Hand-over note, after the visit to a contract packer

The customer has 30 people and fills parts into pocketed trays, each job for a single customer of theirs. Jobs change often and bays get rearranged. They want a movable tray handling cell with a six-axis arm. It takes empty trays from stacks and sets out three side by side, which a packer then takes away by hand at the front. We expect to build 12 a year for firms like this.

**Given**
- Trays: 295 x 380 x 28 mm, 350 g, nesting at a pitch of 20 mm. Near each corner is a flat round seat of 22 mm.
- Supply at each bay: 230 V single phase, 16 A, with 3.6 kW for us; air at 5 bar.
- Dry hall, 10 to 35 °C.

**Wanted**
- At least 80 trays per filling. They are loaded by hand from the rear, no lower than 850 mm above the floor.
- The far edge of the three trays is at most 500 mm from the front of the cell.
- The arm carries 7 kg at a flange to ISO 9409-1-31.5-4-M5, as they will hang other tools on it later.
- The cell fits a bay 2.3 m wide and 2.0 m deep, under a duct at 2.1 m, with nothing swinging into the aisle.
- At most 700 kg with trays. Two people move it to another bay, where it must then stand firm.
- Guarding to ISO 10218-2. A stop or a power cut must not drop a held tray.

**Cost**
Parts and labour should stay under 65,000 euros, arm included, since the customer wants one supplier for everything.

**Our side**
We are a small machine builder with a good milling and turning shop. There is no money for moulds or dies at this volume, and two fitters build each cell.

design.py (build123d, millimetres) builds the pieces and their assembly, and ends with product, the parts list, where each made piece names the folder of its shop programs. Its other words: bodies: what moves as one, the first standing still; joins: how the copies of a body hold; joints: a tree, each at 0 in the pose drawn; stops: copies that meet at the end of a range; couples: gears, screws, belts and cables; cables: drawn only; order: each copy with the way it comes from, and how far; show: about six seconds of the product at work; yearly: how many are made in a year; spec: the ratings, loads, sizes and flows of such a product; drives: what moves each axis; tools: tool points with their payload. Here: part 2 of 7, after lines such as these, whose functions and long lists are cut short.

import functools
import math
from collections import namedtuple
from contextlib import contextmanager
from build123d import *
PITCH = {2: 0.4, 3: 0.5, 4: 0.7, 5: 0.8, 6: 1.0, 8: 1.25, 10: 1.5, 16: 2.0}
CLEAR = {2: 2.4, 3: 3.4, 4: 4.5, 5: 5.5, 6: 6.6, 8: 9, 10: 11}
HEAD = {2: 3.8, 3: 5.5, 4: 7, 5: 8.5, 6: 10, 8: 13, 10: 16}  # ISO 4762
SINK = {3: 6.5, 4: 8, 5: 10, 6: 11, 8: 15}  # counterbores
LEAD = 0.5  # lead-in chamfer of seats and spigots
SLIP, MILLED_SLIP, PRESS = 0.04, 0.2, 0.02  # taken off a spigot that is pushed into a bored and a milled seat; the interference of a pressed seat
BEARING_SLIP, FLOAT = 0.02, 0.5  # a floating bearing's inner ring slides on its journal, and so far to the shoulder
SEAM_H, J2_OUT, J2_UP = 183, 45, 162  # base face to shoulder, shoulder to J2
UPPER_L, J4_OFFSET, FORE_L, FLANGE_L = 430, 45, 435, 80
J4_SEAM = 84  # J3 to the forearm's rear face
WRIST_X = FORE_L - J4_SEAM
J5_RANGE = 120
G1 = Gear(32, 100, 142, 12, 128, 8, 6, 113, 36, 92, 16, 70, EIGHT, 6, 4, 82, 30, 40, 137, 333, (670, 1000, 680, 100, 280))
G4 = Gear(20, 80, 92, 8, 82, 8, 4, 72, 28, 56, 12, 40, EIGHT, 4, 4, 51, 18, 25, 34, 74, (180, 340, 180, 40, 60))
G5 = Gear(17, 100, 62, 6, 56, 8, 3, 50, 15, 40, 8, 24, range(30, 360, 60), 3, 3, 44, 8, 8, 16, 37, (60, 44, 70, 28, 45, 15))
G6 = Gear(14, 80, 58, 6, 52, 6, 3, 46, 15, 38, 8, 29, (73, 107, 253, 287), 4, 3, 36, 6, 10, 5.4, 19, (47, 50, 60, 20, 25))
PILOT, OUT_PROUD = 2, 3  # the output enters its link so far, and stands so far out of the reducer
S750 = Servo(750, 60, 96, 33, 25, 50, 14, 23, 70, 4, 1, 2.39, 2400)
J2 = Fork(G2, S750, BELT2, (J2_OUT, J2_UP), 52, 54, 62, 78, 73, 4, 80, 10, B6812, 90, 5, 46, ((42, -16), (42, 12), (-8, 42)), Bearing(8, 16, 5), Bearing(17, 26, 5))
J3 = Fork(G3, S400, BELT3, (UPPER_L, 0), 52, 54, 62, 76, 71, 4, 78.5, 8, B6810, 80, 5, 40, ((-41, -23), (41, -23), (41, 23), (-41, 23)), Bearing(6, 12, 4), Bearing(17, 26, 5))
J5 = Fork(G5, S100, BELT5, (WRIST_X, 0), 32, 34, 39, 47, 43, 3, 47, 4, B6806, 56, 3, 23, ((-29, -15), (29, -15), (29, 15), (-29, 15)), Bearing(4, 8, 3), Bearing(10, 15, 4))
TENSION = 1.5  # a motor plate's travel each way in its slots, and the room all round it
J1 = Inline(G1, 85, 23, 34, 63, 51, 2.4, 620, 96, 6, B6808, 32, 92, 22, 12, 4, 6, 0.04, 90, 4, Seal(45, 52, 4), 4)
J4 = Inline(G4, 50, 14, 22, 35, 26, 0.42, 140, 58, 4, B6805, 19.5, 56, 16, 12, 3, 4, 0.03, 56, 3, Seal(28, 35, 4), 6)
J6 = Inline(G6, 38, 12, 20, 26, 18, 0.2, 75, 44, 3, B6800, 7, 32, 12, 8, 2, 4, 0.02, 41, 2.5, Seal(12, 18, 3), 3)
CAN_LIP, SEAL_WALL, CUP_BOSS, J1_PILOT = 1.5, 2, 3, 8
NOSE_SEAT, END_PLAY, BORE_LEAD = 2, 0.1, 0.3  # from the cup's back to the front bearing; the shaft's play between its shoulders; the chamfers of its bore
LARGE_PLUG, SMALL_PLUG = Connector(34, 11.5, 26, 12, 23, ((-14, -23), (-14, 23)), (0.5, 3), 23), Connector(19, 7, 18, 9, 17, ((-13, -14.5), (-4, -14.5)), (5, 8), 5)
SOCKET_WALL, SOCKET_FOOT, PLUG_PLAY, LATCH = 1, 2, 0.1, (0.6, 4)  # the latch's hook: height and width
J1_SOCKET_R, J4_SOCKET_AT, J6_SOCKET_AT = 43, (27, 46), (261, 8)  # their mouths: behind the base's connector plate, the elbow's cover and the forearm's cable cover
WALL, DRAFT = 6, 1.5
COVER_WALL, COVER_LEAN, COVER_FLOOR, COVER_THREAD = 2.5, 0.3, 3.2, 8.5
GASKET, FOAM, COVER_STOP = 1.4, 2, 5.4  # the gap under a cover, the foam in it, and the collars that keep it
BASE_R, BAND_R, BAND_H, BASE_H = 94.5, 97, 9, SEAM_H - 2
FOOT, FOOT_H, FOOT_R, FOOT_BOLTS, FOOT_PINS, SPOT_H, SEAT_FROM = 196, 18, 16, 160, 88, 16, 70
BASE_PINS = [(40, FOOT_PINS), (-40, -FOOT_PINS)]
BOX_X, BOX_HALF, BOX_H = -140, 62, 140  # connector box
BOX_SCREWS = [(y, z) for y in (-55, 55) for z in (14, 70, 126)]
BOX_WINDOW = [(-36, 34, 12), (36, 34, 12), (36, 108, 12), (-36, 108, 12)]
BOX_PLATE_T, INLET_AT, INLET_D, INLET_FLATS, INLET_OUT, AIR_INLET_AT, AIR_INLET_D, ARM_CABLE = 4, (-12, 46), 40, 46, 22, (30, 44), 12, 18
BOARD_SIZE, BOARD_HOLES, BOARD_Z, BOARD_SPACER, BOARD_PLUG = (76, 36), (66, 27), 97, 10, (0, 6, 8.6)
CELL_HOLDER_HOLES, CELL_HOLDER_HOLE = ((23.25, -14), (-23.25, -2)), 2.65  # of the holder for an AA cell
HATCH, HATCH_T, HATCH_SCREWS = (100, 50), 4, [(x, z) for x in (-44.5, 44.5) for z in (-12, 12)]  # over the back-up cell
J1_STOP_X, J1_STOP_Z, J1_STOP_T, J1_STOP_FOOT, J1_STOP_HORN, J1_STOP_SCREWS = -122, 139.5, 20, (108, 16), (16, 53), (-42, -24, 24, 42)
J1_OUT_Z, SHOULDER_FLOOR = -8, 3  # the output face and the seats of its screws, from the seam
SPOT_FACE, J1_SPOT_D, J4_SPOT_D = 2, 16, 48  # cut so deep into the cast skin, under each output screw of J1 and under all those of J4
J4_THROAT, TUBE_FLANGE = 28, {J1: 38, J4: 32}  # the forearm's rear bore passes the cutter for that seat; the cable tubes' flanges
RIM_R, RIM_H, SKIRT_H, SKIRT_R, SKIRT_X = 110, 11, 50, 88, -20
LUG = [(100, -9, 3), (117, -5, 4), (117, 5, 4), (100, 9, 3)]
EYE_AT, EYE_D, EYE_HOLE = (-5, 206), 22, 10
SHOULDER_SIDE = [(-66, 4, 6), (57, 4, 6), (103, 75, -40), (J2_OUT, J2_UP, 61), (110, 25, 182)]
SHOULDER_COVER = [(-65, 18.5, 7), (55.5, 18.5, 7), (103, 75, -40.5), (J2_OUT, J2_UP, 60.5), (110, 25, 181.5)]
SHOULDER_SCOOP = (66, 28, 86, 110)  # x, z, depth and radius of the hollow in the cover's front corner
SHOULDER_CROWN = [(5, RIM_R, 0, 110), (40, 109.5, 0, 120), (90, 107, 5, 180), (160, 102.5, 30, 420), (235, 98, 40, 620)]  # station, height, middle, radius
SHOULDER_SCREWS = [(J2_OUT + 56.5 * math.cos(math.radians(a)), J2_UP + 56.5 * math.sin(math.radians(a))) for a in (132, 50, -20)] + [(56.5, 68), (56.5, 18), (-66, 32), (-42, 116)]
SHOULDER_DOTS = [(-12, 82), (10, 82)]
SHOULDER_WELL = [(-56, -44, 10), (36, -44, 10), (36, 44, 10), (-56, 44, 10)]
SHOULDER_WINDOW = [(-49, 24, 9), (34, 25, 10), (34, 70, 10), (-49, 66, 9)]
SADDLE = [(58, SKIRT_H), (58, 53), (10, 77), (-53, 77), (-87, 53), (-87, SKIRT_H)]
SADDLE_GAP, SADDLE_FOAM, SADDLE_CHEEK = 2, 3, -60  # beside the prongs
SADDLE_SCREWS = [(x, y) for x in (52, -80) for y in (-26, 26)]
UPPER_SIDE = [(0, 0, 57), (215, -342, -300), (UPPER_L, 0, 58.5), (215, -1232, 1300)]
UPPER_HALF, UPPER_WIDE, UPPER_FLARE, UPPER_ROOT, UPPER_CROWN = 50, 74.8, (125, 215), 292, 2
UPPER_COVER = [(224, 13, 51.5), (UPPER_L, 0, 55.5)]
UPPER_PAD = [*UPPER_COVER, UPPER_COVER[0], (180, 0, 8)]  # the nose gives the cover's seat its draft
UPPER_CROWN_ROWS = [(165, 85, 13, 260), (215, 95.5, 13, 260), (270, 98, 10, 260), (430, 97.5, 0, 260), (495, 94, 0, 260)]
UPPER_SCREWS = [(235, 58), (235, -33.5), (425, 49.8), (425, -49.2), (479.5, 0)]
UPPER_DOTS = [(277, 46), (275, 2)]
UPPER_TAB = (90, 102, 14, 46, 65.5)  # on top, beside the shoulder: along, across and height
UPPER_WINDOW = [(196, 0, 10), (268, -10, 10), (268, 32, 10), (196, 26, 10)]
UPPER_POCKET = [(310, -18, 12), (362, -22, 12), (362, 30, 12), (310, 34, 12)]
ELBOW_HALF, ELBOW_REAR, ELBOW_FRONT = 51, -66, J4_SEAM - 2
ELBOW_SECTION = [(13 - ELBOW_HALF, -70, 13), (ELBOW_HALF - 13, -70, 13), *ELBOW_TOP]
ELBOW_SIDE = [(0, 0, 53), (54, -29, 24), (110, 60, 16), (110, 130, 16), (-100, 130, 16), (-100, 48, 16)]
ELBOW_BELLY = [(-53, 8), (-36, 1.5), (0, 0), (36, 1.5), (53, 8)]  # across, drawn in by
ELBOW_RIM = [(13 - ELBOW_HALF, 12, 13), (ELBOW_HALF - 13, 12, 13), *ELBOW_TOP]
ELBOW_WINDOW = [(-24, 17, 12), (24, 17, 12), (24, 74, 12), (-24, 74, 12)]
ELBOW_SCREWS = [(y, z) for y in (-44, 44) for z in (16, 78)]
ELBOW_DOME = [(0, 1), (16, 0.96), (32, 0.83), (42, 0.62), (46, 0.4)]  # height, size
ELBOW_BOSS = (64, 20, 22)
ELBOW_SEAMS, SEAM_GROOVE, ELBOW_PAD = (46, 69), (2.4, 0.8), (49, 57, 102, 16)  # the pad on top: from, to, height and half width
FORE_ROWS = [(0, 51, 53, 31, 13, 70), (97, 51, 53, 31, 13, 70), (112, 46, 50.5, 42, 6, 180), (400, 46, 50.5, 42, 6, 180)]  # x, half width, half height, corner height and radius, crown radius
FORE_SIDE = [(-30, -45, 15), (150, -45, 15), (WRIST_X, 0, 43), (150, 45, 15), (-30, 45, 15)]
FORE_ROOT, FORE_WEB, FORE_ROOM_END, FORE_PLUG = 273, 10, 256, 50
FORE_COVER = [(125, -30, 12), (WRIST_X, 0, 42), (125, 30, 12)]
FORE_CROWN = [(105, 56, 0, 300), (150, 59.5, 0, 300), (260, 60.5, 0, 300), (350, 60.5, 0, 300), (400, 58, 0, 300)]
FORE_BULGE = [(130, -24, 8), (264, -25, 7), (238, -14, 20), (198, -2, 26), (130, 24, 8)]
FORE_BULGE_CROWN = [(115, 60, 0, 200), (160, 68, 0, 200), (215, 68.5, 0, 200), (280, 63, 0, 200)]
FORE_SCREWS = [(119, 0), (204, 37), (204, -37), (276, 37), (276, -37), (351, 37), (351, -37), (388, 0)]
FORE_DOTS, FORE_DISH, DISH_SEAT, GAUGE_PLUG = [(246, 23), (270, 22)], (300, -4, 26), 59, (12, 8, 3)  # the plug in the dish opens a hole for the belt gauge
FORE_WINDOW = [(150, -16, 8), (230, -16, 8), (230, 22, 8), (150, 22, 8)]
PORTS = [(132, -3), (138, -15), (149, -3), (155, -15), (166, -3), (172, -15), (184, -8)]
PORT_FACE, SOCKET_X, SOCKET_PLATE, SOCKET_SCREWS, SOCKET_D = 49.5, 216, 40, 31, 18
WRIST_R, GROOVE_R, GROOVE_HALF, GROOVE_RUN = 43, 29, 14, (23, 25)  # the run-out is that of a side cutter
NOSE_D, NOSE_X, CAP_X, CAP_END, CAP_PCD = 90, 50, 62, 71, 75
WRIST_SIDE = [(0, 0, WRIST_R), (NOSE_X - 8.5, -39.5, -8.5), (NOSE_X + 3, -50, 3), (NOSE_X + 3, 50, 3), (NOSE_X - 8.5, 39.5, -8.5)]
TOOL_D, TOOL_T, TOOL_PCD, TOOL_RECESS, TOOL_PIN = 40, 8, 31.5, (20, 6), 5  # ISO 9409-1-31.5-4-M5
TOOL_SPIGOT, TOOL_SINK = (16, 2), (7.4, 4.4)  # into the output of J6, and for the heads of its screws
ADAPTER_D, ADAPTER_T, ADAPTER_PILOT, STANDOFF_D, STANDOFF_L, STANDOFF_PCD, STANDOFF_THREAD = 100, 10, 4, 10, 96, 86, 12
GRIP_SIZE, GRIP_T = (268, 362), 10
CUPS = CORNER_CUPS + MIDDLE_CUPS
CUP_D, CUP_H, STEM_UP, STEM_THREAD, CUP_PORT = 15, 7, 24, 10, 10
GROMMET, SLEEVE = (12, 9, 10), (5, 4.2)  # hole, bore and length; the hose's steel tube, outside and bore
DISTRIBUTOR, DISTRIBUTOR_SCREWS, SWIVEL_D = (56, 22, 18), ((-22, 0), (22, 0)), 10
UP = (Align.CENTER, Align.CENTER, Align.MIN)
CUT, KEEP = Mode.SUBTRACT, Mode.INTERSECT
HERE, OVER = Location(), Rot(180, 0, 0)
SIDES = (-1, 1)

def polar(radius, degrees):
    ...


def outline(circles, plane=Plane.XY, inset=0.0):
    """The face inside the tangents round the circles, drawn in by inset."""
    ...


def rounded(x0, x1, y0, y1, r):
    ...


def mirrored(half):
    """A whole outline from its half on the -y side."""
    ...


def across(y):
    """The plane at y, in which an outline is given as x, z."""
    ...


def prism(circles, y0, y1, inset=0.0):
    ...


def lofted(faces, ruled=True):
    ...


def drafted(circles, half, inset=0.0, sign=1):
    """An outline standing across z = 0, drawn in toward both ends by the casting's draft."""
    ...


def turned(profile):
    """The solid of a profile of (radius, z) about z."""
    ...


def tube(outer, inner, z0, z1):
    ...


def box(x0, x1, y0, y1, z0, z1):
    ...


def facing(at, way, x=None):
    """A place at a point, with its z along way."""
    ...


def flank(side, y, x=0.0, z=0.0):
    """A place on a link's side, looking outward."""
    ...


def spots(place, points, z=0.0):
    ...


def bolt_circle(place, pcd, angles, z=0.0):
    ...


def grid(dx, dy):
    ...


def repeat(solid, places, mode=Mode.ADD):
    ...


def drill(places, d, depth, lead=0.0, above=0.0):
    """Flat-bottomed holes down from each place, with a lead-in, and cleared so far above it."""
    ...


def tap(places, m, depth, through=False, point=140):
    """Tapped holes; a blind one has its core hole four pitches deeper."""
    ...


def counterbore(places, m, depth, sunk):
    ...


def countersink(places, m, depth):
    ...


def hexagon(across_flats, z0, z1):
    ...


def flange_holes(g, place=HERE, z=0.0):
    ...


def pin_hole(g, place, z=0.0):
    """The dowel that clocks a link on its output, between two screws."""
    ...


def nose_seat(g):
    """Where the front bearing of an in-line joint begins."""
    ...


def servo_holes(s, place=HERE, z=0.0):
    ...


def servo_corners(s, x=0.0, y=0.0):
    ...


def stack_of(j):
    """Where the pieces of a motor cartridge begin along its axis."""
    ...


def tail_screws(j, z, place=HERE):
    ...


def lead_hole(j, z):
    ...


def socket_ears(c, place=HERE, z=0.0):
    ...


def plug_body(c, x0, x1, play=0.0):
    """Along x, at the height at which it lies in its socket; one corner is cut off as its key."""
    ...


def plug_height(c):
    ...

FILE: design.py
def make_motor_socket(c):
    """Stands on z = 0 with its mouth at x = 0. A tongue of its +y wall hooks into the plug, and a finger lifts it out; the contacts are left out"""
    (near, far), (hook, wide), inner, middle = c.latch, LATCH, c.width / 2 + PLUG_PLAY, plug_height(c)
    outer, (xs, ys) = inner + SOCKET_WALL, zip(*c.ears)
    with BuildPart() as socket:
        add(box(-c.socket_l, 0, -outer, outer, 0, 2 * middle))
        add(box(min(xs) - 4, max(xs) + 4, min(ys) - 4, max(max(ys) + 4, 0), 0, SOCKET_FOOT))
        add(plug_body(c, -c.enters, 0, PLUG_PLAY), mode=CUT)
        repeat(box(2 - c.enters, 0, inner, outer, -0.3, 0.3), [Pos(0, 0, middle + side * (wide / 2 + 0.3)) for side in SIDES], CUT)
        with BuildSketch(Plane.XY.offset(middle)):
            Polygon((0, inner), (near, inner), (near, inner - hook), (near + hook, inner - hook), (far, inner), (far, outer), (0, outer), align=None)
        extrude(amount=wide / 2, both=True)
        drill(socket_ears(c, z=SOCKET_FOOT), CLEAR[3], SOCKET_FOOT)
    return socket.part


def make_motor_plug(c):
    """As it sits in its socket; the small one passes the trunnion of J5 on its cable."""
    (near, far), (hook, wide), middle = c.latch, LATCH, plug_height(c)
    with BuildPart() as plug:
        add(plug_body(c, -c.enters, c.length - c.enters))
        chamfer(plug.edges().group_by(Axis.X)[0], LEAD)
        add(box(near - PLUG_PLAY, far, c.width / 2 - hook, c.width / 2, middle - wide / 2 - PLUG_PLAY, middle + wide / 2 + PLUG_PLAY), mode=CUT)
    return plug.part


def make_encoder_ring(j):
    z = stack_of(j)
    with BuildPart() as ring:
        add(tube(j.bearing.bore + 9, j.bearing.bore - 1, z.encoder + 1, z.end - 2.5))
    return ring.part


# ======================================================================== turned and cut pieces of the joints
def can_profile(j):
    """Outside and inside of a motor can, from its flange backward. Its mouth takes the seal plate."""
    g, z, b, mouth = j.gear, stack_of(j), j.bearing, j.spigot / 2
    rim, flange, seat = (g.od - (SLIP if g.od < 100 else MILLED_SLIP)) / 2, g.thick + j.can_flange, (b.od - PRESS / 2) / 2
    face, ledge = g.thick - j.spigot_l, g.thick + SEAL_WALL + 0.1
    outside = [(rim, face), (rim, flange - LEAD), (rim - LEAD, flange), (j.can / 2, flange), (j.can / 2, z.brake - LEAD), (j.can / 2 - LEAD, z.brake)]
    inside = [(mouth + 0.3, face), (mouth, face + 0.3), (mouth, ledge), (j.od / 2 + LEAD, ledge), (j.od / 2, ledge + LEAD), (j.od / 2, z.core_end), (j.od / 2 - 1.2, z.core_end), (j.od / 2 - 1.2, z.wall),
              (seat + LEAD, z.wall), (seat, z.wall + LEAD), (seat, z.wall + b.width), (b.od / 2 - 1.5, z.wall + b.width), (b.od / 2 - 1.5, z.brake)]
    return outside, inside


def seal_plate_profile(j):
    """Outside and inside, from the face toward the reducer."""
    s, rim = j.seal, (j.spigot - SLIP) / 2
    outside = [(rim, 0), (rim, SEAL_WALL), (s.od / 2 + 2, SEAL_WALL), (s.od / 2 + 2, s.width + 1)]
    return outside, [(s.od / 2 + 0.3, 0), (s.od / 2, 0.3), (s.od / 2, s.width), (s.od / 2 - 2, s.width), (s.od / 2 - 2, s.width + 1)]


def make_seal_plate(j):
    """With its shaft seal, it keeps the reducer's grease out of motor and brake."""
    outside, inside = seal_plate_profile(j)
    with BuildPart() as plate:
        add(turned(outside + inside[::-1]))
    return plate.part


def tail_holes(j):
    """The depth of the holes through a can's end wall, and the diameter of that for the leads."""
    return j.bearing.width + CAN_LIP + 2 * PITCH[j.m], j.lead + 1.3


def make_motor_can(j):
    (outside, inside), z, (depth, d) = can_profile(j), stack_of(j), tail_holes(j)
    with BuildPart() as can:
        add(turned(outside + inside[::-1]))
        drill(flange_holes(j.gear, z=j.gear.thick + j.can_flange), CLEAR[j.gear.m], j.can_flange + j.spigot_l)
        tap(tail_screws(j, z.brake), j.m, depth, point=118)
        repeat(turned([(0, -depth - 0.3 * d), (d / 2, -depth), (d / 2, 0), (0, 0)]), lead_hole(j, z.brake), CUT)
    return can.part


def make_lead_bush(j):
    z = stack_of(j)
    with BuildPart() as bush:
        repeat(tube(tail_holes(j)[1] + 0.2, j.lead + 0.3, 0, z.brake - z.wall), lead_hole(j, z.wall))
    return bush.part


def shaft_profile(j):
    """The front bearing's journal, over which the wave generator slides; then seats for wave generator, seal, rotor, rear bearing, and brake with encoder."""
    g, z, b = j.gear, stack_of(j), j.bearing
    cam, collar, rotor, journal, tail = (g.hub + j.grip) / 2, j.rotor_bore / 2 + 2, (j.rotor_bore - SLIP) / 2, (b.bore + PRESS / 2) / 2, (b.bore - 1 - SLIP) / 2
    nose, tip, land, land_end = (b.bore - BEARING_SLIP) / 2, nose_seat(g), j.seal.bore / 2, g.thick + j.seal.width + 2
    shoulder, seat_end = min(rotor, b.bore / 2 + 1.3), z.wall + b.width
    front = [(nose - 0.3, tip), (nose, tip + 0.3), (nose, 0), (cam, 1), (cam, g.thick - 1), (land - LEAD, g.thick - 1), (land, g.thick), (land, land_end)]
    behind = [(rotor, z.core_end + 1), (shoulder, z.core_end + 1)] if shoulder < rotor else []
    return [*front, (collar, land_end), (collar, z.core_start), (rotor, z.core_start), *behind, (shoulder, z.wall), (journal, z.wall),
            (journal, seat_end), (tail, seat_end + LEAD), (tail, z.end - 0.3), (tail - 0.3, z.end)]


def make_rotor_shaft(j):
    profile, r = shaft_profile(j), j.bore / 2
    tip, end = profile[0][1], profile[-1][1]
    with BuildPart() as shaft:
        add(turned([(r, tip + BORE_LEAD), (r + BORE_LEAD, tip), *profile, (r + BORE_LEAD, end), (r, end - BORE_LEAD)]))
    return shaft.part


def make_cable_tube(j):
    """Turns with the output and keeps the cables off the rotor shaft."""
    g = j.gear
    with BuildPart() as guide:
        add(tube(g.bore - 0.5, g.bore - 2.9, -g.reach, stack_of(j).end + 3))
        add(tube(TUBE_FLANGE[j], g.bore - 2.9, -g.reach - 1.5, -g.reach))
    return guide.part


def trunnion_holes(j, place=HERE, z=0.0):
    return bolt_circle(place, j.flange - 2.75 * j.gear.m, range(45, 360, 90), z)


def trunnion_body(j):
    return j.bearing.bore + 4


def trunnion_profile(j):
    """From the flange's outer face to the journal's end, and back through the bore. The reducer locates the hub; the bearing floats on this journal."""
    body, journal, shoulder = (trunnion_body(j) - SLIP) / 2, (j.bearing.bore - BEARING_SLIP) / 2, j.hub - j.seat + FLOAT
    end = shoulder - j.bearing.width - 2 * FLOAT
    outside = [(j.flange / 2, j.flange_t), (j.flange / 2, 0), (body, 0), (body, shoulder + LEAD), (body - LEAD, shoulder), (journal, shoulder), (journal, end + LEAD), (journal - LEAD, end)]
    return outside, [(j.bore / 2 + 1, end), (j.bore / 2, end + 1), (j.bore / 2, j.flange_t - 2), (j.bore / 2 + 2, j.flange_t)]


def make_trunnion(j):
    outside, inside = trunnion_profile(j)
    with BuildPart() as trunnion:
        add(turned(outside + inside))
        drill(trunnion_holes(j, z=j.flange_t), CLEAR[j.gear.m], j.flange_t)
    return trunnion.part


def motor_at(j):
    x, z = polar(j.belt.centres, j.belt.slope)
    return j.at[0] + x, j.at[1] + z


def plate_outline(j, x=0.0, z=0.0):
    ears = [(x + u, z + v, 1.75 * j.servo.m) for u, v in j.ears]
    corners = servo_corners(j.servo, x, z)
    return ears if len(ears) == 4 else [corners[0], corners[1], *ears, corners[3]]


def plate_screws(j, y):
    x, z = motor_at(j)
    return [flank(1, y, x + u, z + v) for u, v in j.ears]


def make_motor_plate(j):
    """Lies with its upper face toward the motor."""
    with BuildPart() as plate:
        with BuildSketch():
            add(outline(plate_outline(j)))
            Circle(j.servo.pilot / 2 + 0.15, mode=CUT)
            with Locations(*j.ears):
                SlotCenterToCenter(2 * TENSION, CLEAR[j.servo.m], rotation=j.belt.slope, mode=CUT)
        extrude(amount=j.plate)
        drill(servo_holes(j.servo, z=j.plate), CLEAR[j.servo.m], j.plate)
    return plate.part


# ======================================================================== links
def fork_seats(j, cover_screws):
    """Machined into a fork: reducer and motor plate on the +y side, trunnion on the other, cover screws on both."""
    g, prong = j.gear, j.seat - j.gap + 1.9
    drive, idle = flank(1, j.seat, *j.at), flank(-1, j.seat, *j.at)
    drill([drive], g.od + 0.5, 0, above=j.face - j.seat)
    drill([drive], g.body, prong, LEAD)
    tap(flange_holes(g, drive), g.m, prong, through=True)
    drill([idle], j.flange + 0.5, 0, above=j.face - j.seat)
    drill([idle], trunnion_body(j), prong, LEAD)
    tap(trunnion_holes(j, idle), g.m, prong, through=True)
    add(prism(plate_outline(j, *motor_at(j)), j.motor_y, j.face, -TENSION), mode=CUT)
    add(prism(servo_corners(j.servo, *motor_at(j)), j.face - 25, j.face, -TENSION), mode=CUT)
    wall = j.motor_y - j.gap
    tap(plate_screws(j, j.motor_y), j.servo.m, wall if wall < 10 else 7.5, through=wall < 10)
    tap([flank(side, j.face, x, z) for side in SIDES for x, z in cover_screws], 3, COVER_THREAD)


def hub_seats(j, depth):
    """Machined into a hub: the reducer's recess and web on the +y side, the bearing's seat on the other."""
    g, b, output = j.gear, j.bearing, j.seat - j.gear.reach
    drill([flank(1, j.hub)], g.body + 2, j.hub - output - PILOT)
    drill([flank(1, output + PILOT)], g.out, PILOT, LEAD)
    drill([flank(1, output)], g.bore + 4, j.web)
    drill(bolt_circle(flank(1, output), g.out_pcd, g.out_angles), CLEAR[g.out_m], j.web)
    drill(pin_hole(g, flank(1, output) * OVER, j.web), g.pin, j.web)
    drill([flank(-1, j.hub)], b.od - PRESS, b.width, LEAD)
    drill([flank(-1, j.hub)], b.od - 5, depth)
    drill([flank(-1, j.hub)], g.out_pcd + HEAD[g.out_m] + 3, j.hub + output - j.web)


def hub_bosses(j, drive_r, idle_r):
    """The metal that a hub's core leaves round the reducer's recess and the bearing."""
    return [flank(1, 0) * tube(2 * drive_r, 0, j.seat - j.gear.reach - j.web - 2, 90), flank(-1, 0) * tube(2 * idle_r, 0, j.hub - 14, 90)]


def j1_place():
    """The J1 reducer in the base."""
    return Pos(0, 0, SEAM_H + J1_OUT_Z - G1.reach) * Rot(0, 180, 0)


J1_SHELF = SEAM_H + J1_OUT_Z - G1.reach - G1.thick - J1.can_flange
BOLT_SEATS = [rounded(*sorted((side * (SEAT_FROM - 4), side * (FOOT / 2 + 12))), SPOT_H, SPOT_H + 22, 5.5) for side in SIDES]
BOX_BACK = facing((BOX_X, 0, 0), (-1, 0, 0), (0, -1, 0))
J1_STOP_SEAT = rounded(BOX_X - 15, J1_STOP_X + J1_STOP_T / 2 + 2, -BOX_HALF - 10, BOX_HALF + 10, 9)
HATCH_RIM = rounded(-HATCH[0] / 2, HATCH[0] / 2, -HATCH[1] / 2, HATCH[1] / 2, 5)


@functools.cache
def base_skin():
    with BuildPart() as skin:
        add(turned([(0, 0), (BASE_R, 0), (BASE_R, BASE_H - BAND_H - 6), (BAND_R, BASE_H - BAND_H), (BAND_R, BASE_H), (0, BASE_H)]))
        lean = FOOT / 2 * math.tan(math.radians(DRAFT))
        foot = [outline(rounded(-FOOT / 2 + k * lean, FOOT / 2 - k * lean, -10, FOOT_H + (1 - k) * lean, 3), across(y)) for y, k in ((-FOOT / 2, 1), (0, 0), (FOOT / 2, 1))]
        add(lofted(foot) & Solid.extrude(outline(rounded(-FOOT / 2 - 1, FOOT / 2 + 1, -FOOT / 2, FOOT / 2, FOOT_R)), (0, 0, 30)))
        add(lofted([outline(rounded(BOX_X - 20, -40, -20, BOX_H + 2 * (not y), 6), across(y)) for y in (-BOX_HALF, 0, BOX_HALF)]) & box(BOX_X, 0, -99, 99, 0, 200))
    return skin.part


@functools.cache
def base_room():
    r = BASE_R - WALL - 1
    with BuildPart() as room:
        add(turned([(0, 8), (r - 5, 8), (r, 13), (r, J1_SHELF - 22), (r - 8, J1_SHELF - 14), (J1.can / 2 + 3, J1_SHELF - 12), (J1.can / 2 + 3, J1_SHELF + 4), (G1.od / 2 - 3, J1_SHELF + 4), (G1.od / 2 - 3, J1_SHELF + J1_PILOT),
                    (r - 5, J1_SHELF + J1_PILOT), (r, J1_SHELF + J1_PILOT + 5), (r, BASE_H + 5), (0, BASE_H + 5)]))
        extrude(outline(BOX_WINDOW, Plane.YZ.offset(BOX_X - 5)), amount=25)
        add(prism(rounded(BOX_X + 14, -BASE_R, 8, BOX_H - 14, 6), WALL + 1 - BOX_HALF, BOX_HALF - WALL - 1))
        add(prism(rounded(BOX_X + 20, -50, 8, J1_SHELF - 26, 6), -48, 48))
    return room.part


def make_base():
    with BuildPart() as base:
        add(base_skin())
        add(base_room(), mode=CUT)
        drill([Pos(0, 0, J1_SHELF + J1_PILOT)], G1.od, J1_PILOT, LEAD)
        tap(flange_holes(G1, Pos(0, 0, J1_SHELF)), G1.m, 16, through=True)
        add([prism(seat, side * SEAT_FROM, side * FOOT) for seat in BOLT_SEATS for side in SIDES], mode=CUT)
        drill(spots(HERE, grid(FOOT_BOLTS, FOOT_BOLTS), SPOT_H), CLEAR[10], SPOT_H)
        drill([p * OVER for p in spots(HERE, BASE_PINS)], 8, 10)
        tap(spots(BOX_BACK, BOX_SCREWS), 4, 8)
        extrude(outline(J1_STOP_SEAT, Plane.XY.offset(J1_STOP_Z)), amount=5, mode=CUT)
        tap([Pos(J1_STOP_X, y, J1_STOP_Z) for y in J1_STOP_SCREWS], 8, 16, through=True)
    return base.part


def make_connector_plate():
    """Bedded on flange sealant. The battery board passes its window."""
    with BuildPart() as plate:
        with BuildSketch():
            add(outline(rounded(-BOX_HALF, BOX_HALF, 6, BOX_H - 6, 5)))
            for points, d in ((BOX_SCREWS, CLEAR[4]), ([INLET_AT], INLET_D + 0.3), ([AIR_INLET_AT], AIR_INLET_D + 0.3)):
                with Locations(*points):
                    Circle(d / 2, mode=CUT)
            with Locations((0, BOARD_Z)):
                RectangleRounded(BOARD_SIZE[0] + 2, BOARD_SIZE[1] + 2, 2, mode=CUT)
        extrude(amount=BOX_PLATE_T)
        tap(spots(Pos(0, BOARD_Z), HATCH_SCREWS, BOX_PLATE_T), 3, BOX_PLATE_T, through=True)
    return plate.part


def make_battery_hatch():
    """Carries the battery board, so that four screws bring the cell out while the controller keeps the encoders alive."""
    with BuildPart() as hatch:
        extrude(outline(HATCH_RIM), amount=HATCH_T)
        repeat(tube(COVER_STOP, 0, -GASKET, 0), spots(HERE, HATCH_SCREWS))
        drill(spots(HERE, HATCH_SCREWS + grid(*BOARD_HOLES), HATCH_T), CLEAR[3], HATCH_T + GASKET)
    return hatch.part


def make_battery_board():
    with BuildPart() as board:
        with BuildSketch():
            Rectangle(*BOARD_SIZE)
            with Locations(*grid(*BOARD_HOLES)):
                Circle(1.6, mode=CUT)
            with Locations(*CELL_HOLDER_HOLES):
                Circle(CELL_HOLDER_HOLE / 2, mode=CUT)
        extrude(amount=1.6)
    return board.part


def make_board_spacer():
    with BuildPart() as spacer:
        add(hexagon(5.5, 0, BOARD_SPACER))
        drill([Pos(0, 0, BOARD_SPACER)], 3, BOARD_SPACER)
    return spacer.part


def make_bulkhead(d, flats, out, inside):
    """A socket or air union that a lock nut holds in the connector plate."""
    with BuildPart() as socket:
        add(hexagon(flats, 0, 4))
        add(tube(d, 0, -BOX_PLATE_T - inside, out))
        drill([Pos(0, 0, out)], 0.75 * d, out - 4)
    return socket.part


def make_base_plug():
    """Its coupling nut screws onto the socket; its gland grips the cable."""
    r, insert, core = INLET_D / 2, 0.375 * INLET_D - 0.1, ARM_CABLE / 2
    with BuildPart() as plug:
        add(turned([(0, -6), (insert, -6), (insert, 0), (r, 0), (r, -12), (r + 3, -12), (r + 3, 6), (r - 1, 8), (r - 1, 28), (core + 5, 30), (core + 5, 42), (core, 42), (core, 36), (0, 36)]))
    return plug.part


def make_face_seal(inner, outer, body):
    """A ring whose lip, 2.3 high, is bent down to the 2 mm seam between two links."""
    r, mid = inner / 2, (inner + outer) / 4
    with BuildPart() as seal:
        add(turned([(r, -body), (outer / 2, -body), (outer / 2, 0.8), (mid - 0.5, 0.8), (mid + 2, 2.3), (mid + 1, 2.3), (r, 0.8)]))
    return seal.part


def make_j1_stop():
    """The shoulder's lug meets its horn just beyond the range of J1. It bears the drive's peak torque; a crash at full speed bends it, and it is changed."""
    (length, foot), (width, height) = J1_STOP_FOOT, J1_STOP_HORN
    side = [(length / 2 - 2, 2, 2), (length / 2 - 2, foot - 2, 2), (width / 2 + 8, foot + 8, -8), (width / 2 - 2, height - 2, 2)]
    with BuildPart() as stop:
        extrude(outline([*side, *[(-y, z, r) for y, z, r in side[::-1]]], Plane.YZ), amount=J1_STOP_T / 2, both=True)
        drill([Pos(0, y, foot) for y in J1_STOP_SCREWS], CLEAR[8], foot)
    return stop.part


def skirt(inset=0.0):
    rows = [(RIM_H, RIM_R - 1.5, 0), (28, 101, -7.5), (SKIRT_H, SKIRT_R, SKIRT_X)]
    return lofted([Face(Wire.make_circle(r - inset, Plane((x, 0, z)))) for z, r, x in rows], False)


@functools.cache
def shoulder_skin():
    with BuildPart() as skin:
        add(skirt() & box(-150, 150, 1 - J2.face, J2.face - 1, 0, 99))
        Cone(RIM_R + 0.3, RIM_R, RIM_H, align=UP)
        add(tube(G1.body - 3, 0, J1_OUT_Z - PILOT, 0))
        extrude(outline(LUG), amount=RIM_H - 1)
        for side in SIDES:
            add(lofted([outline(SHOULDER_SIDE, across(side * y), inset) for y, inset in ((J2.gap, -0.7), (J2.face, 0))]) & box(-150, 150, -99, 99, RIM_H, 300))
        add(flank(1, J2.gap, *EYE_AT) * Rot(0, 0, 180) * Solid.make_cone(EYE_D / 2 + 0.4, EYE_D / 2, 14))
    return skin.part


@functools.cache
def shoulder_room():
    with BuildPart() as room:
        add(skirt(8) & box(-150, 150, -48, 48, RIM_H + 1, SKIRT_H - 12))
        extrude(outline(SHOULDER_WELL, Plane.XY.offset(SHOULDER_FLOOR + SPOT_FACE)), amount=SKIRT_H)
        add(prism(SHOULDER_WINDOW, -J2.face - 5, -40))
        add(prism(servo_corners(S750, *motor_at(J2)), -59, -40, -TENSION))
    return room.part


def make_shoulder():
    with BuildPart() as shoulder:
        add(shoulder_skin())
        add(shoulder_room(), mode=CUT)
        under, floor = Pos(0, 0, J1_OUT_Z) * OVER, SHOULDER_FLOOR + SPOT_FACE - J1_OUT_Z
        drill([under * Pos(0, 0, PILOT)], G1.out, PILOT, LEAD)
        drill([under], TUBE_FLANGE[J1] + 0.5, 1.6)
        drill([under], G1.bore, floor)
        drill(bolt_circle(under, G1.out_pcd, G1.out_angles), CLEAR[G1.out_m], floor)
        drill(bolt_circle(HERE, G1.out_pcd, G1.out_angles, SHOULDER_FLOOR), J1_SPOT_D, 0, above=SPOT_FACE)
        drill(pin_hole(G1, under * OVER, floor), G1.pin, floor)
        fork_seats(J2, SHOULDER_SCREWS)
        drill([flank(1, J2.gap + 14, *EYE_AT)], EYE_HOLE, 14)
        tap(spots(HERE, SADDLE_SCREWS, SKIRT_H), 3, COVER_THREAD)
    return shoulder.part


def upper_plan(half, wide, end):
    start, stop = UPPER_FLARE
    return mirrored([(-80, 10 - half, 10), (start, -half - 80, -80), (stop, 60 - wide, 60), (end - 8, 8 - wide, 8)])


def upper_side(inset=0.0):
    return lofted([outline(UPPER_SIDE, across(y), inset + UPPER_CROWN * bool(y)) for y in (-80, 0, 80)])


@functools.cache
def upper_arm_skin():
    with BuildPart() as skin:
        add(drafted(upper_plan(UPPER_HALF, UPPER_WIDE, 520), 75))
        add(upper_side(), mode=KEEP)
        add(flank(1, 0) * tube(108, 0, -J2.hub, J2.hub))
        for side in SIDES:
            add(prism(UPPER_PAD, side * 50, side * J3.face))
        add(lofted([outline(rounded(*UPPER_TAB[:4], 3), Plane.XY.offset(UPPER_TAB[4] - down), -down / 4) for down in (WALL, 0)]))
        add(drafted(rounded(UPPER_ROOT, 560, -J3.gap, J3.gap, 22), 72, sign=-1), mode=CUT)
    return skin.part


@functools.cache
def upper_arm_room():
    with BuildPart() as room:
        add(drafted(upper_plan(UPPER_HALF - WALL, J3.face - 16, UPPER_ROOT - 9), 75))
        add(upper_side(WALL), mode=KEEP)
        add(hub_bosses(J2, 60, 45), mode=CUT)
        add(prism(UPPER_WINDOW, -J3.face - 5, -50))
    return room.part


def make_upper_arm():
    with BuildPart() as arm:
        add(upper_arm_skin())
        add(upper_arm_room(), mode=CUT)
        for side in SIDES:
            add(prism(UPPER_POCKET, side * J3.seat, side * J3.face), mode=CUT)
        hub_seats(J2, 16)
        fork_seats(J3, UPPER_SCREWS)
    return arm.part


def j4_place():
    """The J4 reducer in the elbow."""
    return facing((J4_SEAM + PILOT - G4.reach, 0, J4_OFFSET), (-1, 0, 0), (0, 0, 1))


J4_SHELF = J4_SEAM + PILOT - G4.reach - G4.thick - J4.can_flange
ELBOW_BACK = facing((ELBOW_REAR, 0, 0), (-1, 0, 0), (0, -1, 0))
J4_SOCKET = ELBOW_BACK * Pos(*J4_SOCKET_AT) * Rot(0, 0, 90)


def elbow_body(x0, x1, inset=0.0):
    return Solid.extrude(outline(ELBOW_SECTION, Plane.YZ.offset(x0), inset), (x1 - x0, 0, 0)) & lofted([outline(ELBOW_SIDE, across(y), inset + k) for y, k in ELBOW_BELLY])


def elbow_seam(x):
    """A V groove over the top and down both flanks."""
    width, deep = SEAM_GROOVE
    waist = lofted([outline(ELBOW_SECTION, Plane.YZ.offset(x + k * width), deep * (1 - 2 * abs(k))) for k in (-1, 0, 1)])
    return box(x - width, x + width, -60, 60, -60, 120) - waist


@functools.cache
def elbow_skin():
    (x, z, d), (start, end, top, half) = ELBOW_BOSS, ELBOW_PAD
    with BuildPart() as skin:
        add(elbow_body(ELBOW_REAR, ELBOW_FRONT))
        add([elbow_seam(at) for at in ELBOW_SEAMS], mode=CUT)
        add(Rot(90, 0, 0) * drafted(rounded(start, end, top - WALL, top, 1.5), half))
        add(flank(1, 0) * tube(86, 0, -J3.hub, J3.hub))
        repeat(Solid.make_cone(d / 2, d / 2 - 2, 3), [flank(side, ELBOW_HALF - 1, x, z) for side in SIDES])
    return skin.part


@functools.cache
def elbow_room():
    with BuildPart() as room:
        add(elbow_body(ELBOW_REAR + 13, 66, WALL))
        add(box(J4_SHELF - 12, 99, -60, 60, -8, 120), mode=CUT)
        add(hub_bosses(J3, 41, 39), mode=CUT)
        extrude(outline(ELBOW_WINDOW, Plane.YZ.offset(ELBOW_REAR - 5)), amount=24)
        add(j4_place() * tube(J4.can + 4, 0, 0, 75))
    return room.part


def make_elbow():
    with BuildPart() as elbow:
        add(elbow_skin())
        add(elbow_room(), mode=CUT)
        hub_seats(J3, 16)
        front = facing((J4_SHELF, 0, J4_OFFSET), (1, 0, 0), (0, 0, 1))
        drill([front * Pos(0, 0, ELBOW_FRONT - J4_SHELF)], G4.od, ELBOW_FRONT - J4_SHELF, LEAD)
        tap(flange_holes(G4, front), G4.m, 12, through=True)
        tap(spots(ELBOW_BACK, ELBOW_SCREWS) + socket_ears(SMALL_PLUG, J4_SOCKET), 3, COVER_THREAD)
    return elbow.part


def fore_section(x, half, top, corner_z, r, crown, inset=0.0):
    corner = half - r - corner_z * math.tan(math.radians(DRAFT + 0.3))
    right = [(corner, -corner_z, r), (half - 20, 0, 20), (corner, corner_z, r), (0, top - crown, crown)]
    return outline([*right, *[(-y, -z, k) for y, z, k in right]], Plane.YZ.offset(x), inset)

def wrist_sweep():
    """What the wrist's nose and the tool's adapter need at the ends of their swing."""
    nose = turned([(0, NOSE_X - 1.5), (NOSE_D / 2 + 0.8, NOSE_X - 1.5), (NOSE_D / 2 + 0.8, FLANGE_L - 8), (52, FLANGE_L - 2), (52, 130), (0, 130)])
    return [Pos(WRIST_X, 0, 0) * Rot(0, 90 + way * (J5_RANGE + 0.5), 0) * Rot(0, 0, 180 * (way > 0)) * Rot(0, 0, 180) * nose for way in SIDES]


@functools.cache
def forearm_skin():
    with BuildPart() as skin:
        add(lofted([fore_section(*row) for row in FORE_ROWS]))
        add(prism(FORE_SIDE, -60, 60), mode=KEEP)
        for side in SIDES:
            add(prism(FORE_COVER, side * 38, side * J5.face))
        add(drafted(rounded(FORE_ROOT, 450, -J5.gap, J5.gap, 14), 56, sign=-1), mode=CUT)
        add(wrist_sweep(), mode=CUT)
        add([box(WRIST_X - 48, WRIST_X - 24, -50, 50, *sorted((side * FORE_COVER[1][2], side * 60))) for side in SIDES], mode=CUT)  # no feather edge beside the sweep
    return skin.part


@functools.cache
def forearm_room():
    narrow = (35, 43, 35, 6, 120)
    with BuildPart() as room:
        add(lofted([fore_section(FORE_WEB + SPOT_FACE, *FORE_ROWS[0][1:], WALL), fore_section(85, *FORE_ROWS[0][1:], WALL), fore_section(110, *narrow), fore_section(FORE_ROOM_END, *narrow)]))
        add(prism(FORE_WINDOW, -J5.face - 5, -30))
        add(facing((FORE_ROOM_END - 1, 0, 0), (1, 0, 0)) * tube(FORE_PLUG, 0, 0, 24))
        add(PLUG_SEAT * tube(FORE_PLUG + 7, 0, 0, 7))
    return room.part


PORT_PAD = rounded(PORTS[0][0] - 8, SOCKET_X + SOCKET_PLATE / 2 + 4, -25, 25, 7)
FORE_INSIDE, PLUG_SEAT = facing((FORE_WEB, 0, 0), (1, 0, 0), (0, 0, 1)), facing((FORE_ROOT - 1, 0, 0), (1, 0, 0))
J6_SOCKET = flank(-1, J5.face, *J6_SOCKET_AT)


def socket_screws(z):
    return spots(Pos(SOCKET_X, 0, z), grid(SOCKET_SCREWS, SOCKET_SCREWS))


def make_forearm():
    with BuildPart() as forearm:
        add(forearm_skin())
        add(forearm_room(), mode=CUT)
        rear = facing((PILOT, 0, 0), (-1, 0, 0), (0, 0, 1))
        drill([rear * Pos(0, 0, PILOT)], G4.out, PILOT, LEAD)
        drill([FORE_INSIDE], J4_SPOT_D, 0, above=SPOT_FACE)
        drill([rear], TUBE_FLANGE[J4] + 0.5, 1.6)
        drill([rear], J4_THROAT, FORE_WEB - PILOT)
        drill(bolt_circle(rear, G4.out_pcd, G4.out_angles), CLEAR[G4.out_m], FORE_WEB - PILOT)
        drill(pin_hole(G4, FORE_INSIDE), G4.pin, FORE_WEB - PILOT)
        fork_seats(J5, FORE_SCREWS)
        tap(socket_ears(SMALL_PLUG, J6_SOCKET), 3, COVER_THREAD - 1)
        extrude(outline(PORT_PAD, Plane.XY.offset(PORT_FACE)), amount=3, mode=CUT)
        tap(spots(HERE, PORTS, PORT_FACE), 5, 10, through=True)
        drill([Pos(SOCKET_X, 0, PORT_FACE)], SOCKET_D, 10)
        tap(socket_screws(PORT_FACE), 3, 10, through=True)
    return forearm.part


def make_port_plug():
    with BuildPart() as plug:
        add(tube(8, 0, 0, 2.5))
        add(tube(5, 0, -4.5, 0))
        add(hexagon(2.5, 0.5, 2.5), mode=CUT)
    return plug.part


def make_tool_socket():
    with BuildPart() as socket:
        extrude(outline(rounded(-SOCKET_PLATE / 2, SOCKET_PLATE / 2, -SOCKET_PLATE / 2, SOCKET_PLATE / 2, 4)), amount=2)
        add(tube(SOCKET_D - 1, 0, -9, 0))
        add(tube(SOCKET_D + 2, SOCKET_D - 3, 2, 11))
        drill(spots(HERE, grid(SOCKET_SCREWS, SOCKET_SCREWS), 2), CLEAR[3], 2)
    return socket.part


def make_hole_plug():
    """Its three barbs, 53 across when free, are drawn as the cast hole bends them."""
    r = FORE_PLUG / 2
    barbs = [point for z in (-1.5, -4.5, -7.5) for point in ((r - 1.5, z), (r + 0.1, z), (r + 0.1, z - 1), (r - 1.5, z - 2.5))]
    with BuildPart() as plug:
        add(turned([(0, 2.5), (r + 1, 2.5), (r + 3, 0), (r - 1.5, 0), *barbs, (r - 3.5, -10), (r - 3.5, 0.5), (0, 0.5)]))
    return plug.part


def j6_place():
    """The J6 reducer in the wrist."""
    return facing((FLANGE_L - TOOL_T - G6.reach, 0, 0), (-1, 0, 0), (0, 0, 1))


J6_SHELF = FLANGE_L - TOOL_T - G6.reach - G6.thick - J6.can_flange
NOSE = facing((CAP_X, 0, 0), (1, 0, 0), (0, 0, 1))


def groove_outline():
    x, r = GROOVE_RUN
    z = GROOVE_R + r
    return [(x, z, r), (0, 0, z + r), (x, -z, r), (0, 0, -GROOVE_R)]


def make_wrist():
    can_end = j6_place().position.X - stack_of(J6).brake - 1
    with BuildPart() as wrist:
        add(prism(WRIST_SIDE, -J5.hub, J5.hub) & box(-99, NOSE_X, -99, 99, -99, 99))
        add(NOSE * tube(2 * NOSE_D, NOSE_D, WRIST_SIDE[1][0] - CAP_X, 0), mode=CUT)
        add(NOSE * tube(NOSE_D, 0, NOSE_X - CAP_X, 0))
        add(prism(groove_outline(), -GROOVE_HALF, GROOVE_HALF), mode=CUT)
        hub_seats(J5, J5.hub + J5.seat - G5.reach - J5.web)
        drill([NOSE], G6.od, CAP_X - J6_SHELF, LEAD)
        drill([NOSE], J6.can + 1, CAP_X - can_end)
        drill([NOSE], J6.brake_d + 3, CAP_X)
        tap(flange_holes(G6, NOSE, J6_SHELF - CAP_X), G6.m, 8)
        tap(bolt_circle(NOSE, CAP_PCD, range(45, 360, 90)), 3, 8)
    return wrist.part


def cap_profile():
    h, spigot = CAP_END - CAP_X, (G6.od - SLIP) / 2
    outside = [(spigot - LEAD, -1.5), (spigot, LEAD - 1.5), (spigot, 0), (NOSE_D / 2, 0), (NOSE_D / 2, h - 2), (NOSE_D / 2 - 2, h)]
    return outside, [(G6.body / 2 + 0.3, -1.5), (G6.body / 2 + 0.3, h)]


def make_wrist_cap():
    outside, inside = cap_profile()
    with BuildPart() as cap:
        add(turned(outside + inside[::-1]))
        counterbore(bolt_circle(HERE, CAP_PCD, range(45, 360, 90), CAP_END - CAP_X), 3, CAP_END - CAP_X, 4)
    return cap.part


def tool_holes(place=HERE, z=0.0):
    return bolt_circle(place, TOOL_PCD, range(45, 360, 90), z)


def tool_profile():
    (recess, deep), r, bore = TOOL_RECESS, (TOOL_D - 0.02) / 2, G6.bore / 2
    spigot, end = (TOOL_SPIGOT[0] - SLIP) / 2, -TOOL_T - TOOL_SPIGOT[1]
    outside = [(r - LEAD, 0), (r, -LEAD), (r, -TOOL_T), (spigot, -TOOL_T), (spigot, end + 0.3), (spigot - 0.3, end)]
    return outside, [(recess / 2 + 0.3, 0), (recess / 2, -0.3), (recess / 2, -deep), (bore, -deep), (bore, end)]


def make_tool_flange():
    outside, inside = tool_profile()
    with BuildPart() as flange:
        add(turned(outside + inside[::-1]))
        tap(tool_holes(), 5, TOOL_T, through=True)
        drill([Pos(TOOL_PCD / 2, 0, 0)], TOOL_PIN, TOOL_T)
        drill(pin_hole(G6, HERE), G6.pin, TOOL_T)
        for place in bolt_circle(HERE, G6.out_pcd, G6.out_angles):
            drill([place], CLEAR[4], TOOL_T)
            drill([place], *TOOL_SINK)
    return flange.part


# ======================================================================== covers
def crown(rows, along, inset=0.0):
    """A crowned body through circles, each given by its station along x or z, its height in y, its middle and its radius."""
    planes = {"x": lambda s, y, m: Plane((s, y, m), (0, -1, 0), (1, 0, 0)), "z": lambda s, y, m: Plane((m, y, s), (0, -1, 0), (0, 0, 1))}[along]
    return lofted([Face(Wire.make_circle(r - inset, planes(station, height - r, middle))) for station, height, middle, r in rows], False)


def pad(circles, rows, along, y0, inset=0.0):
    """An outline that rises from y0, leaning in, to a crown."""
    top = max(row[1] for row in rows) + 1
    leaning = [(x, z, max(r, 0.1 + COVER_LEAN * (top - y0) + COVER_WALL) if r > 0 else r) for x, z, r in circles]
    return lofted([outline(circles, across(y0), inset), outline(leaning, across(top), inset + COVER_LEAN * (top - y0))]) & crown(rows, along, inset)


def side_cover(j, circles, rows, along, screws, dots, bulge=None, scoop=None):
    """The cover on a link's +y side."""
    seat = j.face + GASKET
    outer, room = pad(circles, rows, along, seat), pad(circles, rows, along, seat - 0.5, COVER_WALL)
    if bulge:
        outer, room = outer + pad(*bulge, along, seat + 5), room + pad(*bulge, along, seat + 4, COVER_WALL)
    if scoop:
        x, z, y, r = scoop
        outer, room = outer - Pos(x, y + r, z) * Solid.make_sphere(r), room - Pos(x, y + r, z) * Solid.make_sphere(r + COVER_WALL)
    with BuildPart() as cover:
        add(outer)
        add(room - [flank(1, j.face - 1, x, z) * tube(9, 0, 0, 40) for x, z in screws], mode=CUT)  # leaves a boss at each screw
        repeat(tube(COVER_STOP, 0, 0, GASKET + 1), [flank(1, j.face, x, z) for x, z in screws])
        counterbore([flank(1, seat + 40, x, z) for x, z in screws], 3, 40 + GASKET, 40 - COVER_FLOOR)
        heights = [max(p.Y for p, _ in outer.find_intersection_points(Axis((x, 0, z), (0, 1, 0)))) for x, z, _ in dots]
        add([flank(1, y - 1.3, x, z) * turned([(0, 0), (0.3 * d, 0), (d / 2, 1.3), (d / 2 + 0.5, 3), (0, 3)]) for (x, z, d), y in zip(dots, heights)], mode=CUT)  # shallow dishes
    return cover.part


def other_side(part):
    with BuildPart() as copy:
        add(part)
        mirror(about=Plane.XZ, mode=Mode.REPLACE)
    return copy.part


@functools.cache
def make_shoulder_belt_cover():
    return side_cover(J2, SHOULDER_COVER, SHOULDER_CROWN, "z", SHOULDER_SCREWS, [(x, z, 9) for x, z in SHOULDER_DOTS], scoop=SHOULDER_SCOOP)


@functools.cache
def make_upper_belt_cover():
    return side_cover(J3, UPPER_COVER, UPPER_CROWN_ROWS, "x", UPPER_SCREWS, [(x, z, 9) for x, z in UPPER_DOTS])


def dish_seat(side):
    return flank(side, DISH_SEAT, *FORE_DISH[:2])


@functools.cache
def make_forearm_belt_cover():
    (head, hole, thick), seat = GAUGE_PLUG, dish_seat(1)
    plain = side_cover(J5, FORE_COVER, FORE_CROWN, "x", FORE_SCREWS, [(x, z, 8) for x, z in FORE_DOTS] + [FORE_DISH], (FORE_BULGE, FORE_BULGE_CROWN))
    with BuildPart() as cover:
        add(plain)
        add(seat * tube(head + 4, 0, -thick, -0.5))
        drill([seat], head + 1, 0, above=3)
        drill([seat], hole, thick)
    return cover.part


def make_gauge_plug():
    head, hole, length = GAUGE_PLUG
    with BuildPart() as plug:
        add(turned([(0, -length), (hole / 2 - 0.3, -length), (hole / 2 + 0.4, 1 - length), (hole / 2 + 0.4, 0), (head / 2, 0), (head / 2, 0.8), (head / 2 - 1.5, 1.5), (0, 1.5)]))
        drill([Pos(0, 0, 1.5)], 3, 1.5)
    return plug.part


def make_shoulder_cable_cover():
    return other_side(make_shoulder_belt_cover())


def make_upper_cable_cover():
    return other_side(make_upper_belt_cover())


def make_forearm_cable_cover():
    return other_side(make_forearm_belt_cover())


def make_gasket(circles, screws):
    """As cut; its cover squeezes it by 30 per cent."""
    with BuildPart() as gasket:
        with BuildSketch():
            add(outline(circles))
            add(outline(circles, inset=COVER_WALL), mode=CUT)
            with Locations(*screws):
                Circle(5.2)
                Circle(COVER_STOP / 2 + 0.1, mode=CUT)
            add(outline(circles), mode=KEEP)
        extrude(amount=FOAM)
    return gasket.part


def saddle_arch(inset, y0, y1):
    with BuildSketch(across(y0)) as section:
        Polygon(*[(x - math.copysign(inset, x) * (1.6 if z < 60 else 0.3), z - inset) for x, z in SADDLE], align=None)
        fillet(section.vertices().sort_by(Axis.Y)[-2:], 22 - inset)
    return Solid.extrude(section.sketch.face(), (0, y1 - y0, 0))


def make_saddle_seal():
    """As cut; a prong squeezes it by a third."""
    with BuildPart() as seal:
        add(saddle_arch(0, 0, SADDLE_FOAM) & box(SADDLE_CHEEK - 6, 99, -9, 9, 0, 99))
        add(saddle_arch(COVER_WALL, -1, 9) & box(SADDLE_CHEEK, 99, -9, 9, 0, 99), mode=CUT)
    return seal.part


def make_saddle_cover():
    half = J2.gap - SADDLE_GAP
    cheeks = [box(-99, SADDLE_CHEEK, side * (half - COVER_WALL), side * 99, 0, 99) for side in SIDES]  # close it behind the prongs
    with BuildPart() as cover:
        add(saddle_arch(0, -half, half))
        add(saddle_arch(COVER_WALL, -half - 1, half + 1) - cheeks, mode=CUT)
        for place in spots(HERE, SADDLE_SCREWS, SKIRT_H):
            add(place * tube(10, 0, 0, 20) & saddle_arch(0, -half, half))
        drill(spots(HERE, SADDLE_SCREWS, SKIRT_H + 4), CLEAR[3], 4)
        drill(spots(HERE, SADDLE_SCREWS, SKIRT_H + 4), SINK[3], 0, above=20)
    return cover.part


def make_elbow_cover():
    middle = J4_OFFSET + 1

    def dome(inset):
        top = ELBOW_DOME[-1][0]
        return lofted([outline([(y * k, middle + (z - middle) * k, r * k) for y, z, r in ELBOW_RIM], Plane.XY.offset(h * (top - inset) / top), inset) for h, k in ELBOW_DOME], False)

    with BuildPart() as cover:
        add(dome(0))
        add(dome(COVER_WALL) - [place * tube(10, 0, -1, 40) for place in spots(HERE, ELBOW_SCREWS)], mode=CUT)
        repeat(tube(COVER_STOP, 0, -GASKET, 1), spots(HERE, ELBOW_SCREWS))
        drill(spots(HERE, ELBOW_SCREWS, 4), CLEAR[3], 4 + GASKET)
        drill(spots(HERE, ELBOW_SCREWS, 4), SINK[3], 0, above=40)
    return cover.part


# ======================================================================== gripper and trays
def standoff_places(place=HERE, z=0.0):
    return bolt_circle(place, STANDOFF_PCD, range(0, 360, 90), z)


def adapter_profile():
    r, spigot = ADAPTER_D / 2, (TOOL_RECESS[0] - SLIP) / 2
    return [(spigot - LEAD, -ADAPTER_PILOT), (spigot, LEAD - ADAPTER_PILOT), (spigot, 0), (r - LEAD, 0), (r, LEAD), (r, ADAPTER_T)], [(SLEEVE[0] / 2, -ADAPTER_PILOT), (SLEEVE[0] / 2, ADAPTER_T)]


def make_adapter():
    outside, inside = adapter_profile()
    with BuildPart() as adapter:
        add(turned(outside + inside[::-1]))
        counterbore(tool_holes(z=ADAPTER_T), 5, ADAPTER_T, 5.5)
        drill([Pos(TOOL_PCD / 2, 0, ADAPTER_T)], TOOL_PIN, ADAPTER_T)
        countersink([p * OVER for p in standoff_places()], 5, ADAPTER_T)
    return adapter.part


def make_standoff():
    with BuildPart() as post:
        Cylinder(STANDOFF_D / 2, STANDOFF_L, align=UP)
        tap([OVER, Pos(0, 0, STANDOFF_L)], 5, STANDOFF_THREAD)
    return post.part


def make_gripper_plate():
    """Its upper face looks at the tray."""
    with BuildPart() as plate:
        with BuildSketch():
            RectangleRounded(*GRIP_SIZE, 5)
            Circle(SWIVEL_D / 2 + 1, mode=CUT)
        extrude(amount=GRIP_T)
        countersink(standoff_places(z=GRIP_T), 5, GRIP_T)
        tap(spots(HERE, CUPS, GRIP_T), STEM_THREAD, GRIP_T, through=True)
        tap(spots(HERE, DISTRIBUTOR_SCREWS, GRIP_T), 4, GRIP_T, through=True)
    return plate.part


def cup_place(x, y):
    """A holder's port, along x, looks at its hose."""
    return Pos(x, y) * Rot(0, 0, math.copysign(90, -y))


def make_cup_holder(length):
    """A level compensator, whose hexagon bears on the plate's underside; its sprung stem is drawn in one with it"""
    with BuildPart() as holder:
        add(tube(STEM_THREAD, 0, -GRIP_T - 10, 0))
        add(turned([(0, -GRIP_T - STEM_UP), (4, -GRIP_T - STEM_UP), (4, -GRIP_T - 17), (2.5, -GRIP_T - 17), (2.5, -GRIP_T - 10), (0, -GRIP_T - 10)]))
        add(hexagon(14, 0, 5))
        add(tube(10, 0, 5, length - 14))
        add(hexagon(12, length - 14, length))
        drill([Pos(0, 0, length)], 5, 6)
        drill([Pos(0, 0, length)], 2.5, length - CUP_PORT + 2.5)
        drill([facing((5, 0, CUP_PORT), (1, 0, 0))], 4, 5)  # the hose's port
    return holder.part


def make_grommet():
    hole, bore, length = GROMMET
    with BuildPart() as grommet:
        add(tube(hole + 0.6, bore, 0, length))
        chamfer(grommet.edges().filter_by(GeomType.CIRCLE).sort_by(SortBy.RADIUS)[-2:], 0.6)
    return grommet.part


def make_hose_sleeve():
    """Keeps the air hose off the rotor shaft of J6. The adapter's reamed bore centres it, 1 clear of the shaft all round; it takes 20 N at its free end to close that gap."""
    outside, bore = SLEEVE
    with BuildPart() as sleeve:
        add(tube(outside - BEARING_SLIP, bore, -TOOL_T - G6.reach - stack_of(J6).end - 0.5, ADAPTER_T))
        fillet(sleeve.edges().filter_by(GeomType.CIRCLE), 0.15)
    return sleeve.part


def make_nut(m, across_flats, height=5):
    with BuildPart() as nut:
        add(hexagon(across_flats, 0, height))
        drill([Pos(0, 0, height)], m, height)
    return nut.part


def make_suction_cup():
    with BuildPart() as cup:
        add(turned([(1, -5), (2.5, -5), (2.5, 0), (4.5, 0), (4.5, 3), (CUP_D / 2, CUP_H - 0.6), (CUP_D / 2, CUP_H), (CUP_D / 2 - 1, CUP_H), (1, 4)]))
    return cup.part


def make_distributor():
    """Its inlet swivels on the axis of J6, so that the hose isn't twisted; the swivel is drawn in one with it"""
    with BuildPart() as block:
        Box(*DISTRIBUTOR, align=UP)
        add(tube(SWIVEL_D, 4, -GRIP_T, 0))
        drill(spots(HERE, DISTRIBUTOR_SCREWS, DISTRIBUTOR[2]), CLEAR[4], DISTRIBUTOR[2])
    return block.part


def octagon(width, depth, corner, z0, z1):
    x, y = width / 2, depth / 2
    points = [(x, corner - y), (x, y - corner), (x - corner, y), (corner - x, y), (-x, y - corner), (-x, corner - y), (corner - x, -y), (x - corner, -y)]
    return Solid.extrude(Face(Wire.make_polygon([(u, v, z0) for u, v in points])), (0, 0, z1 - z0))
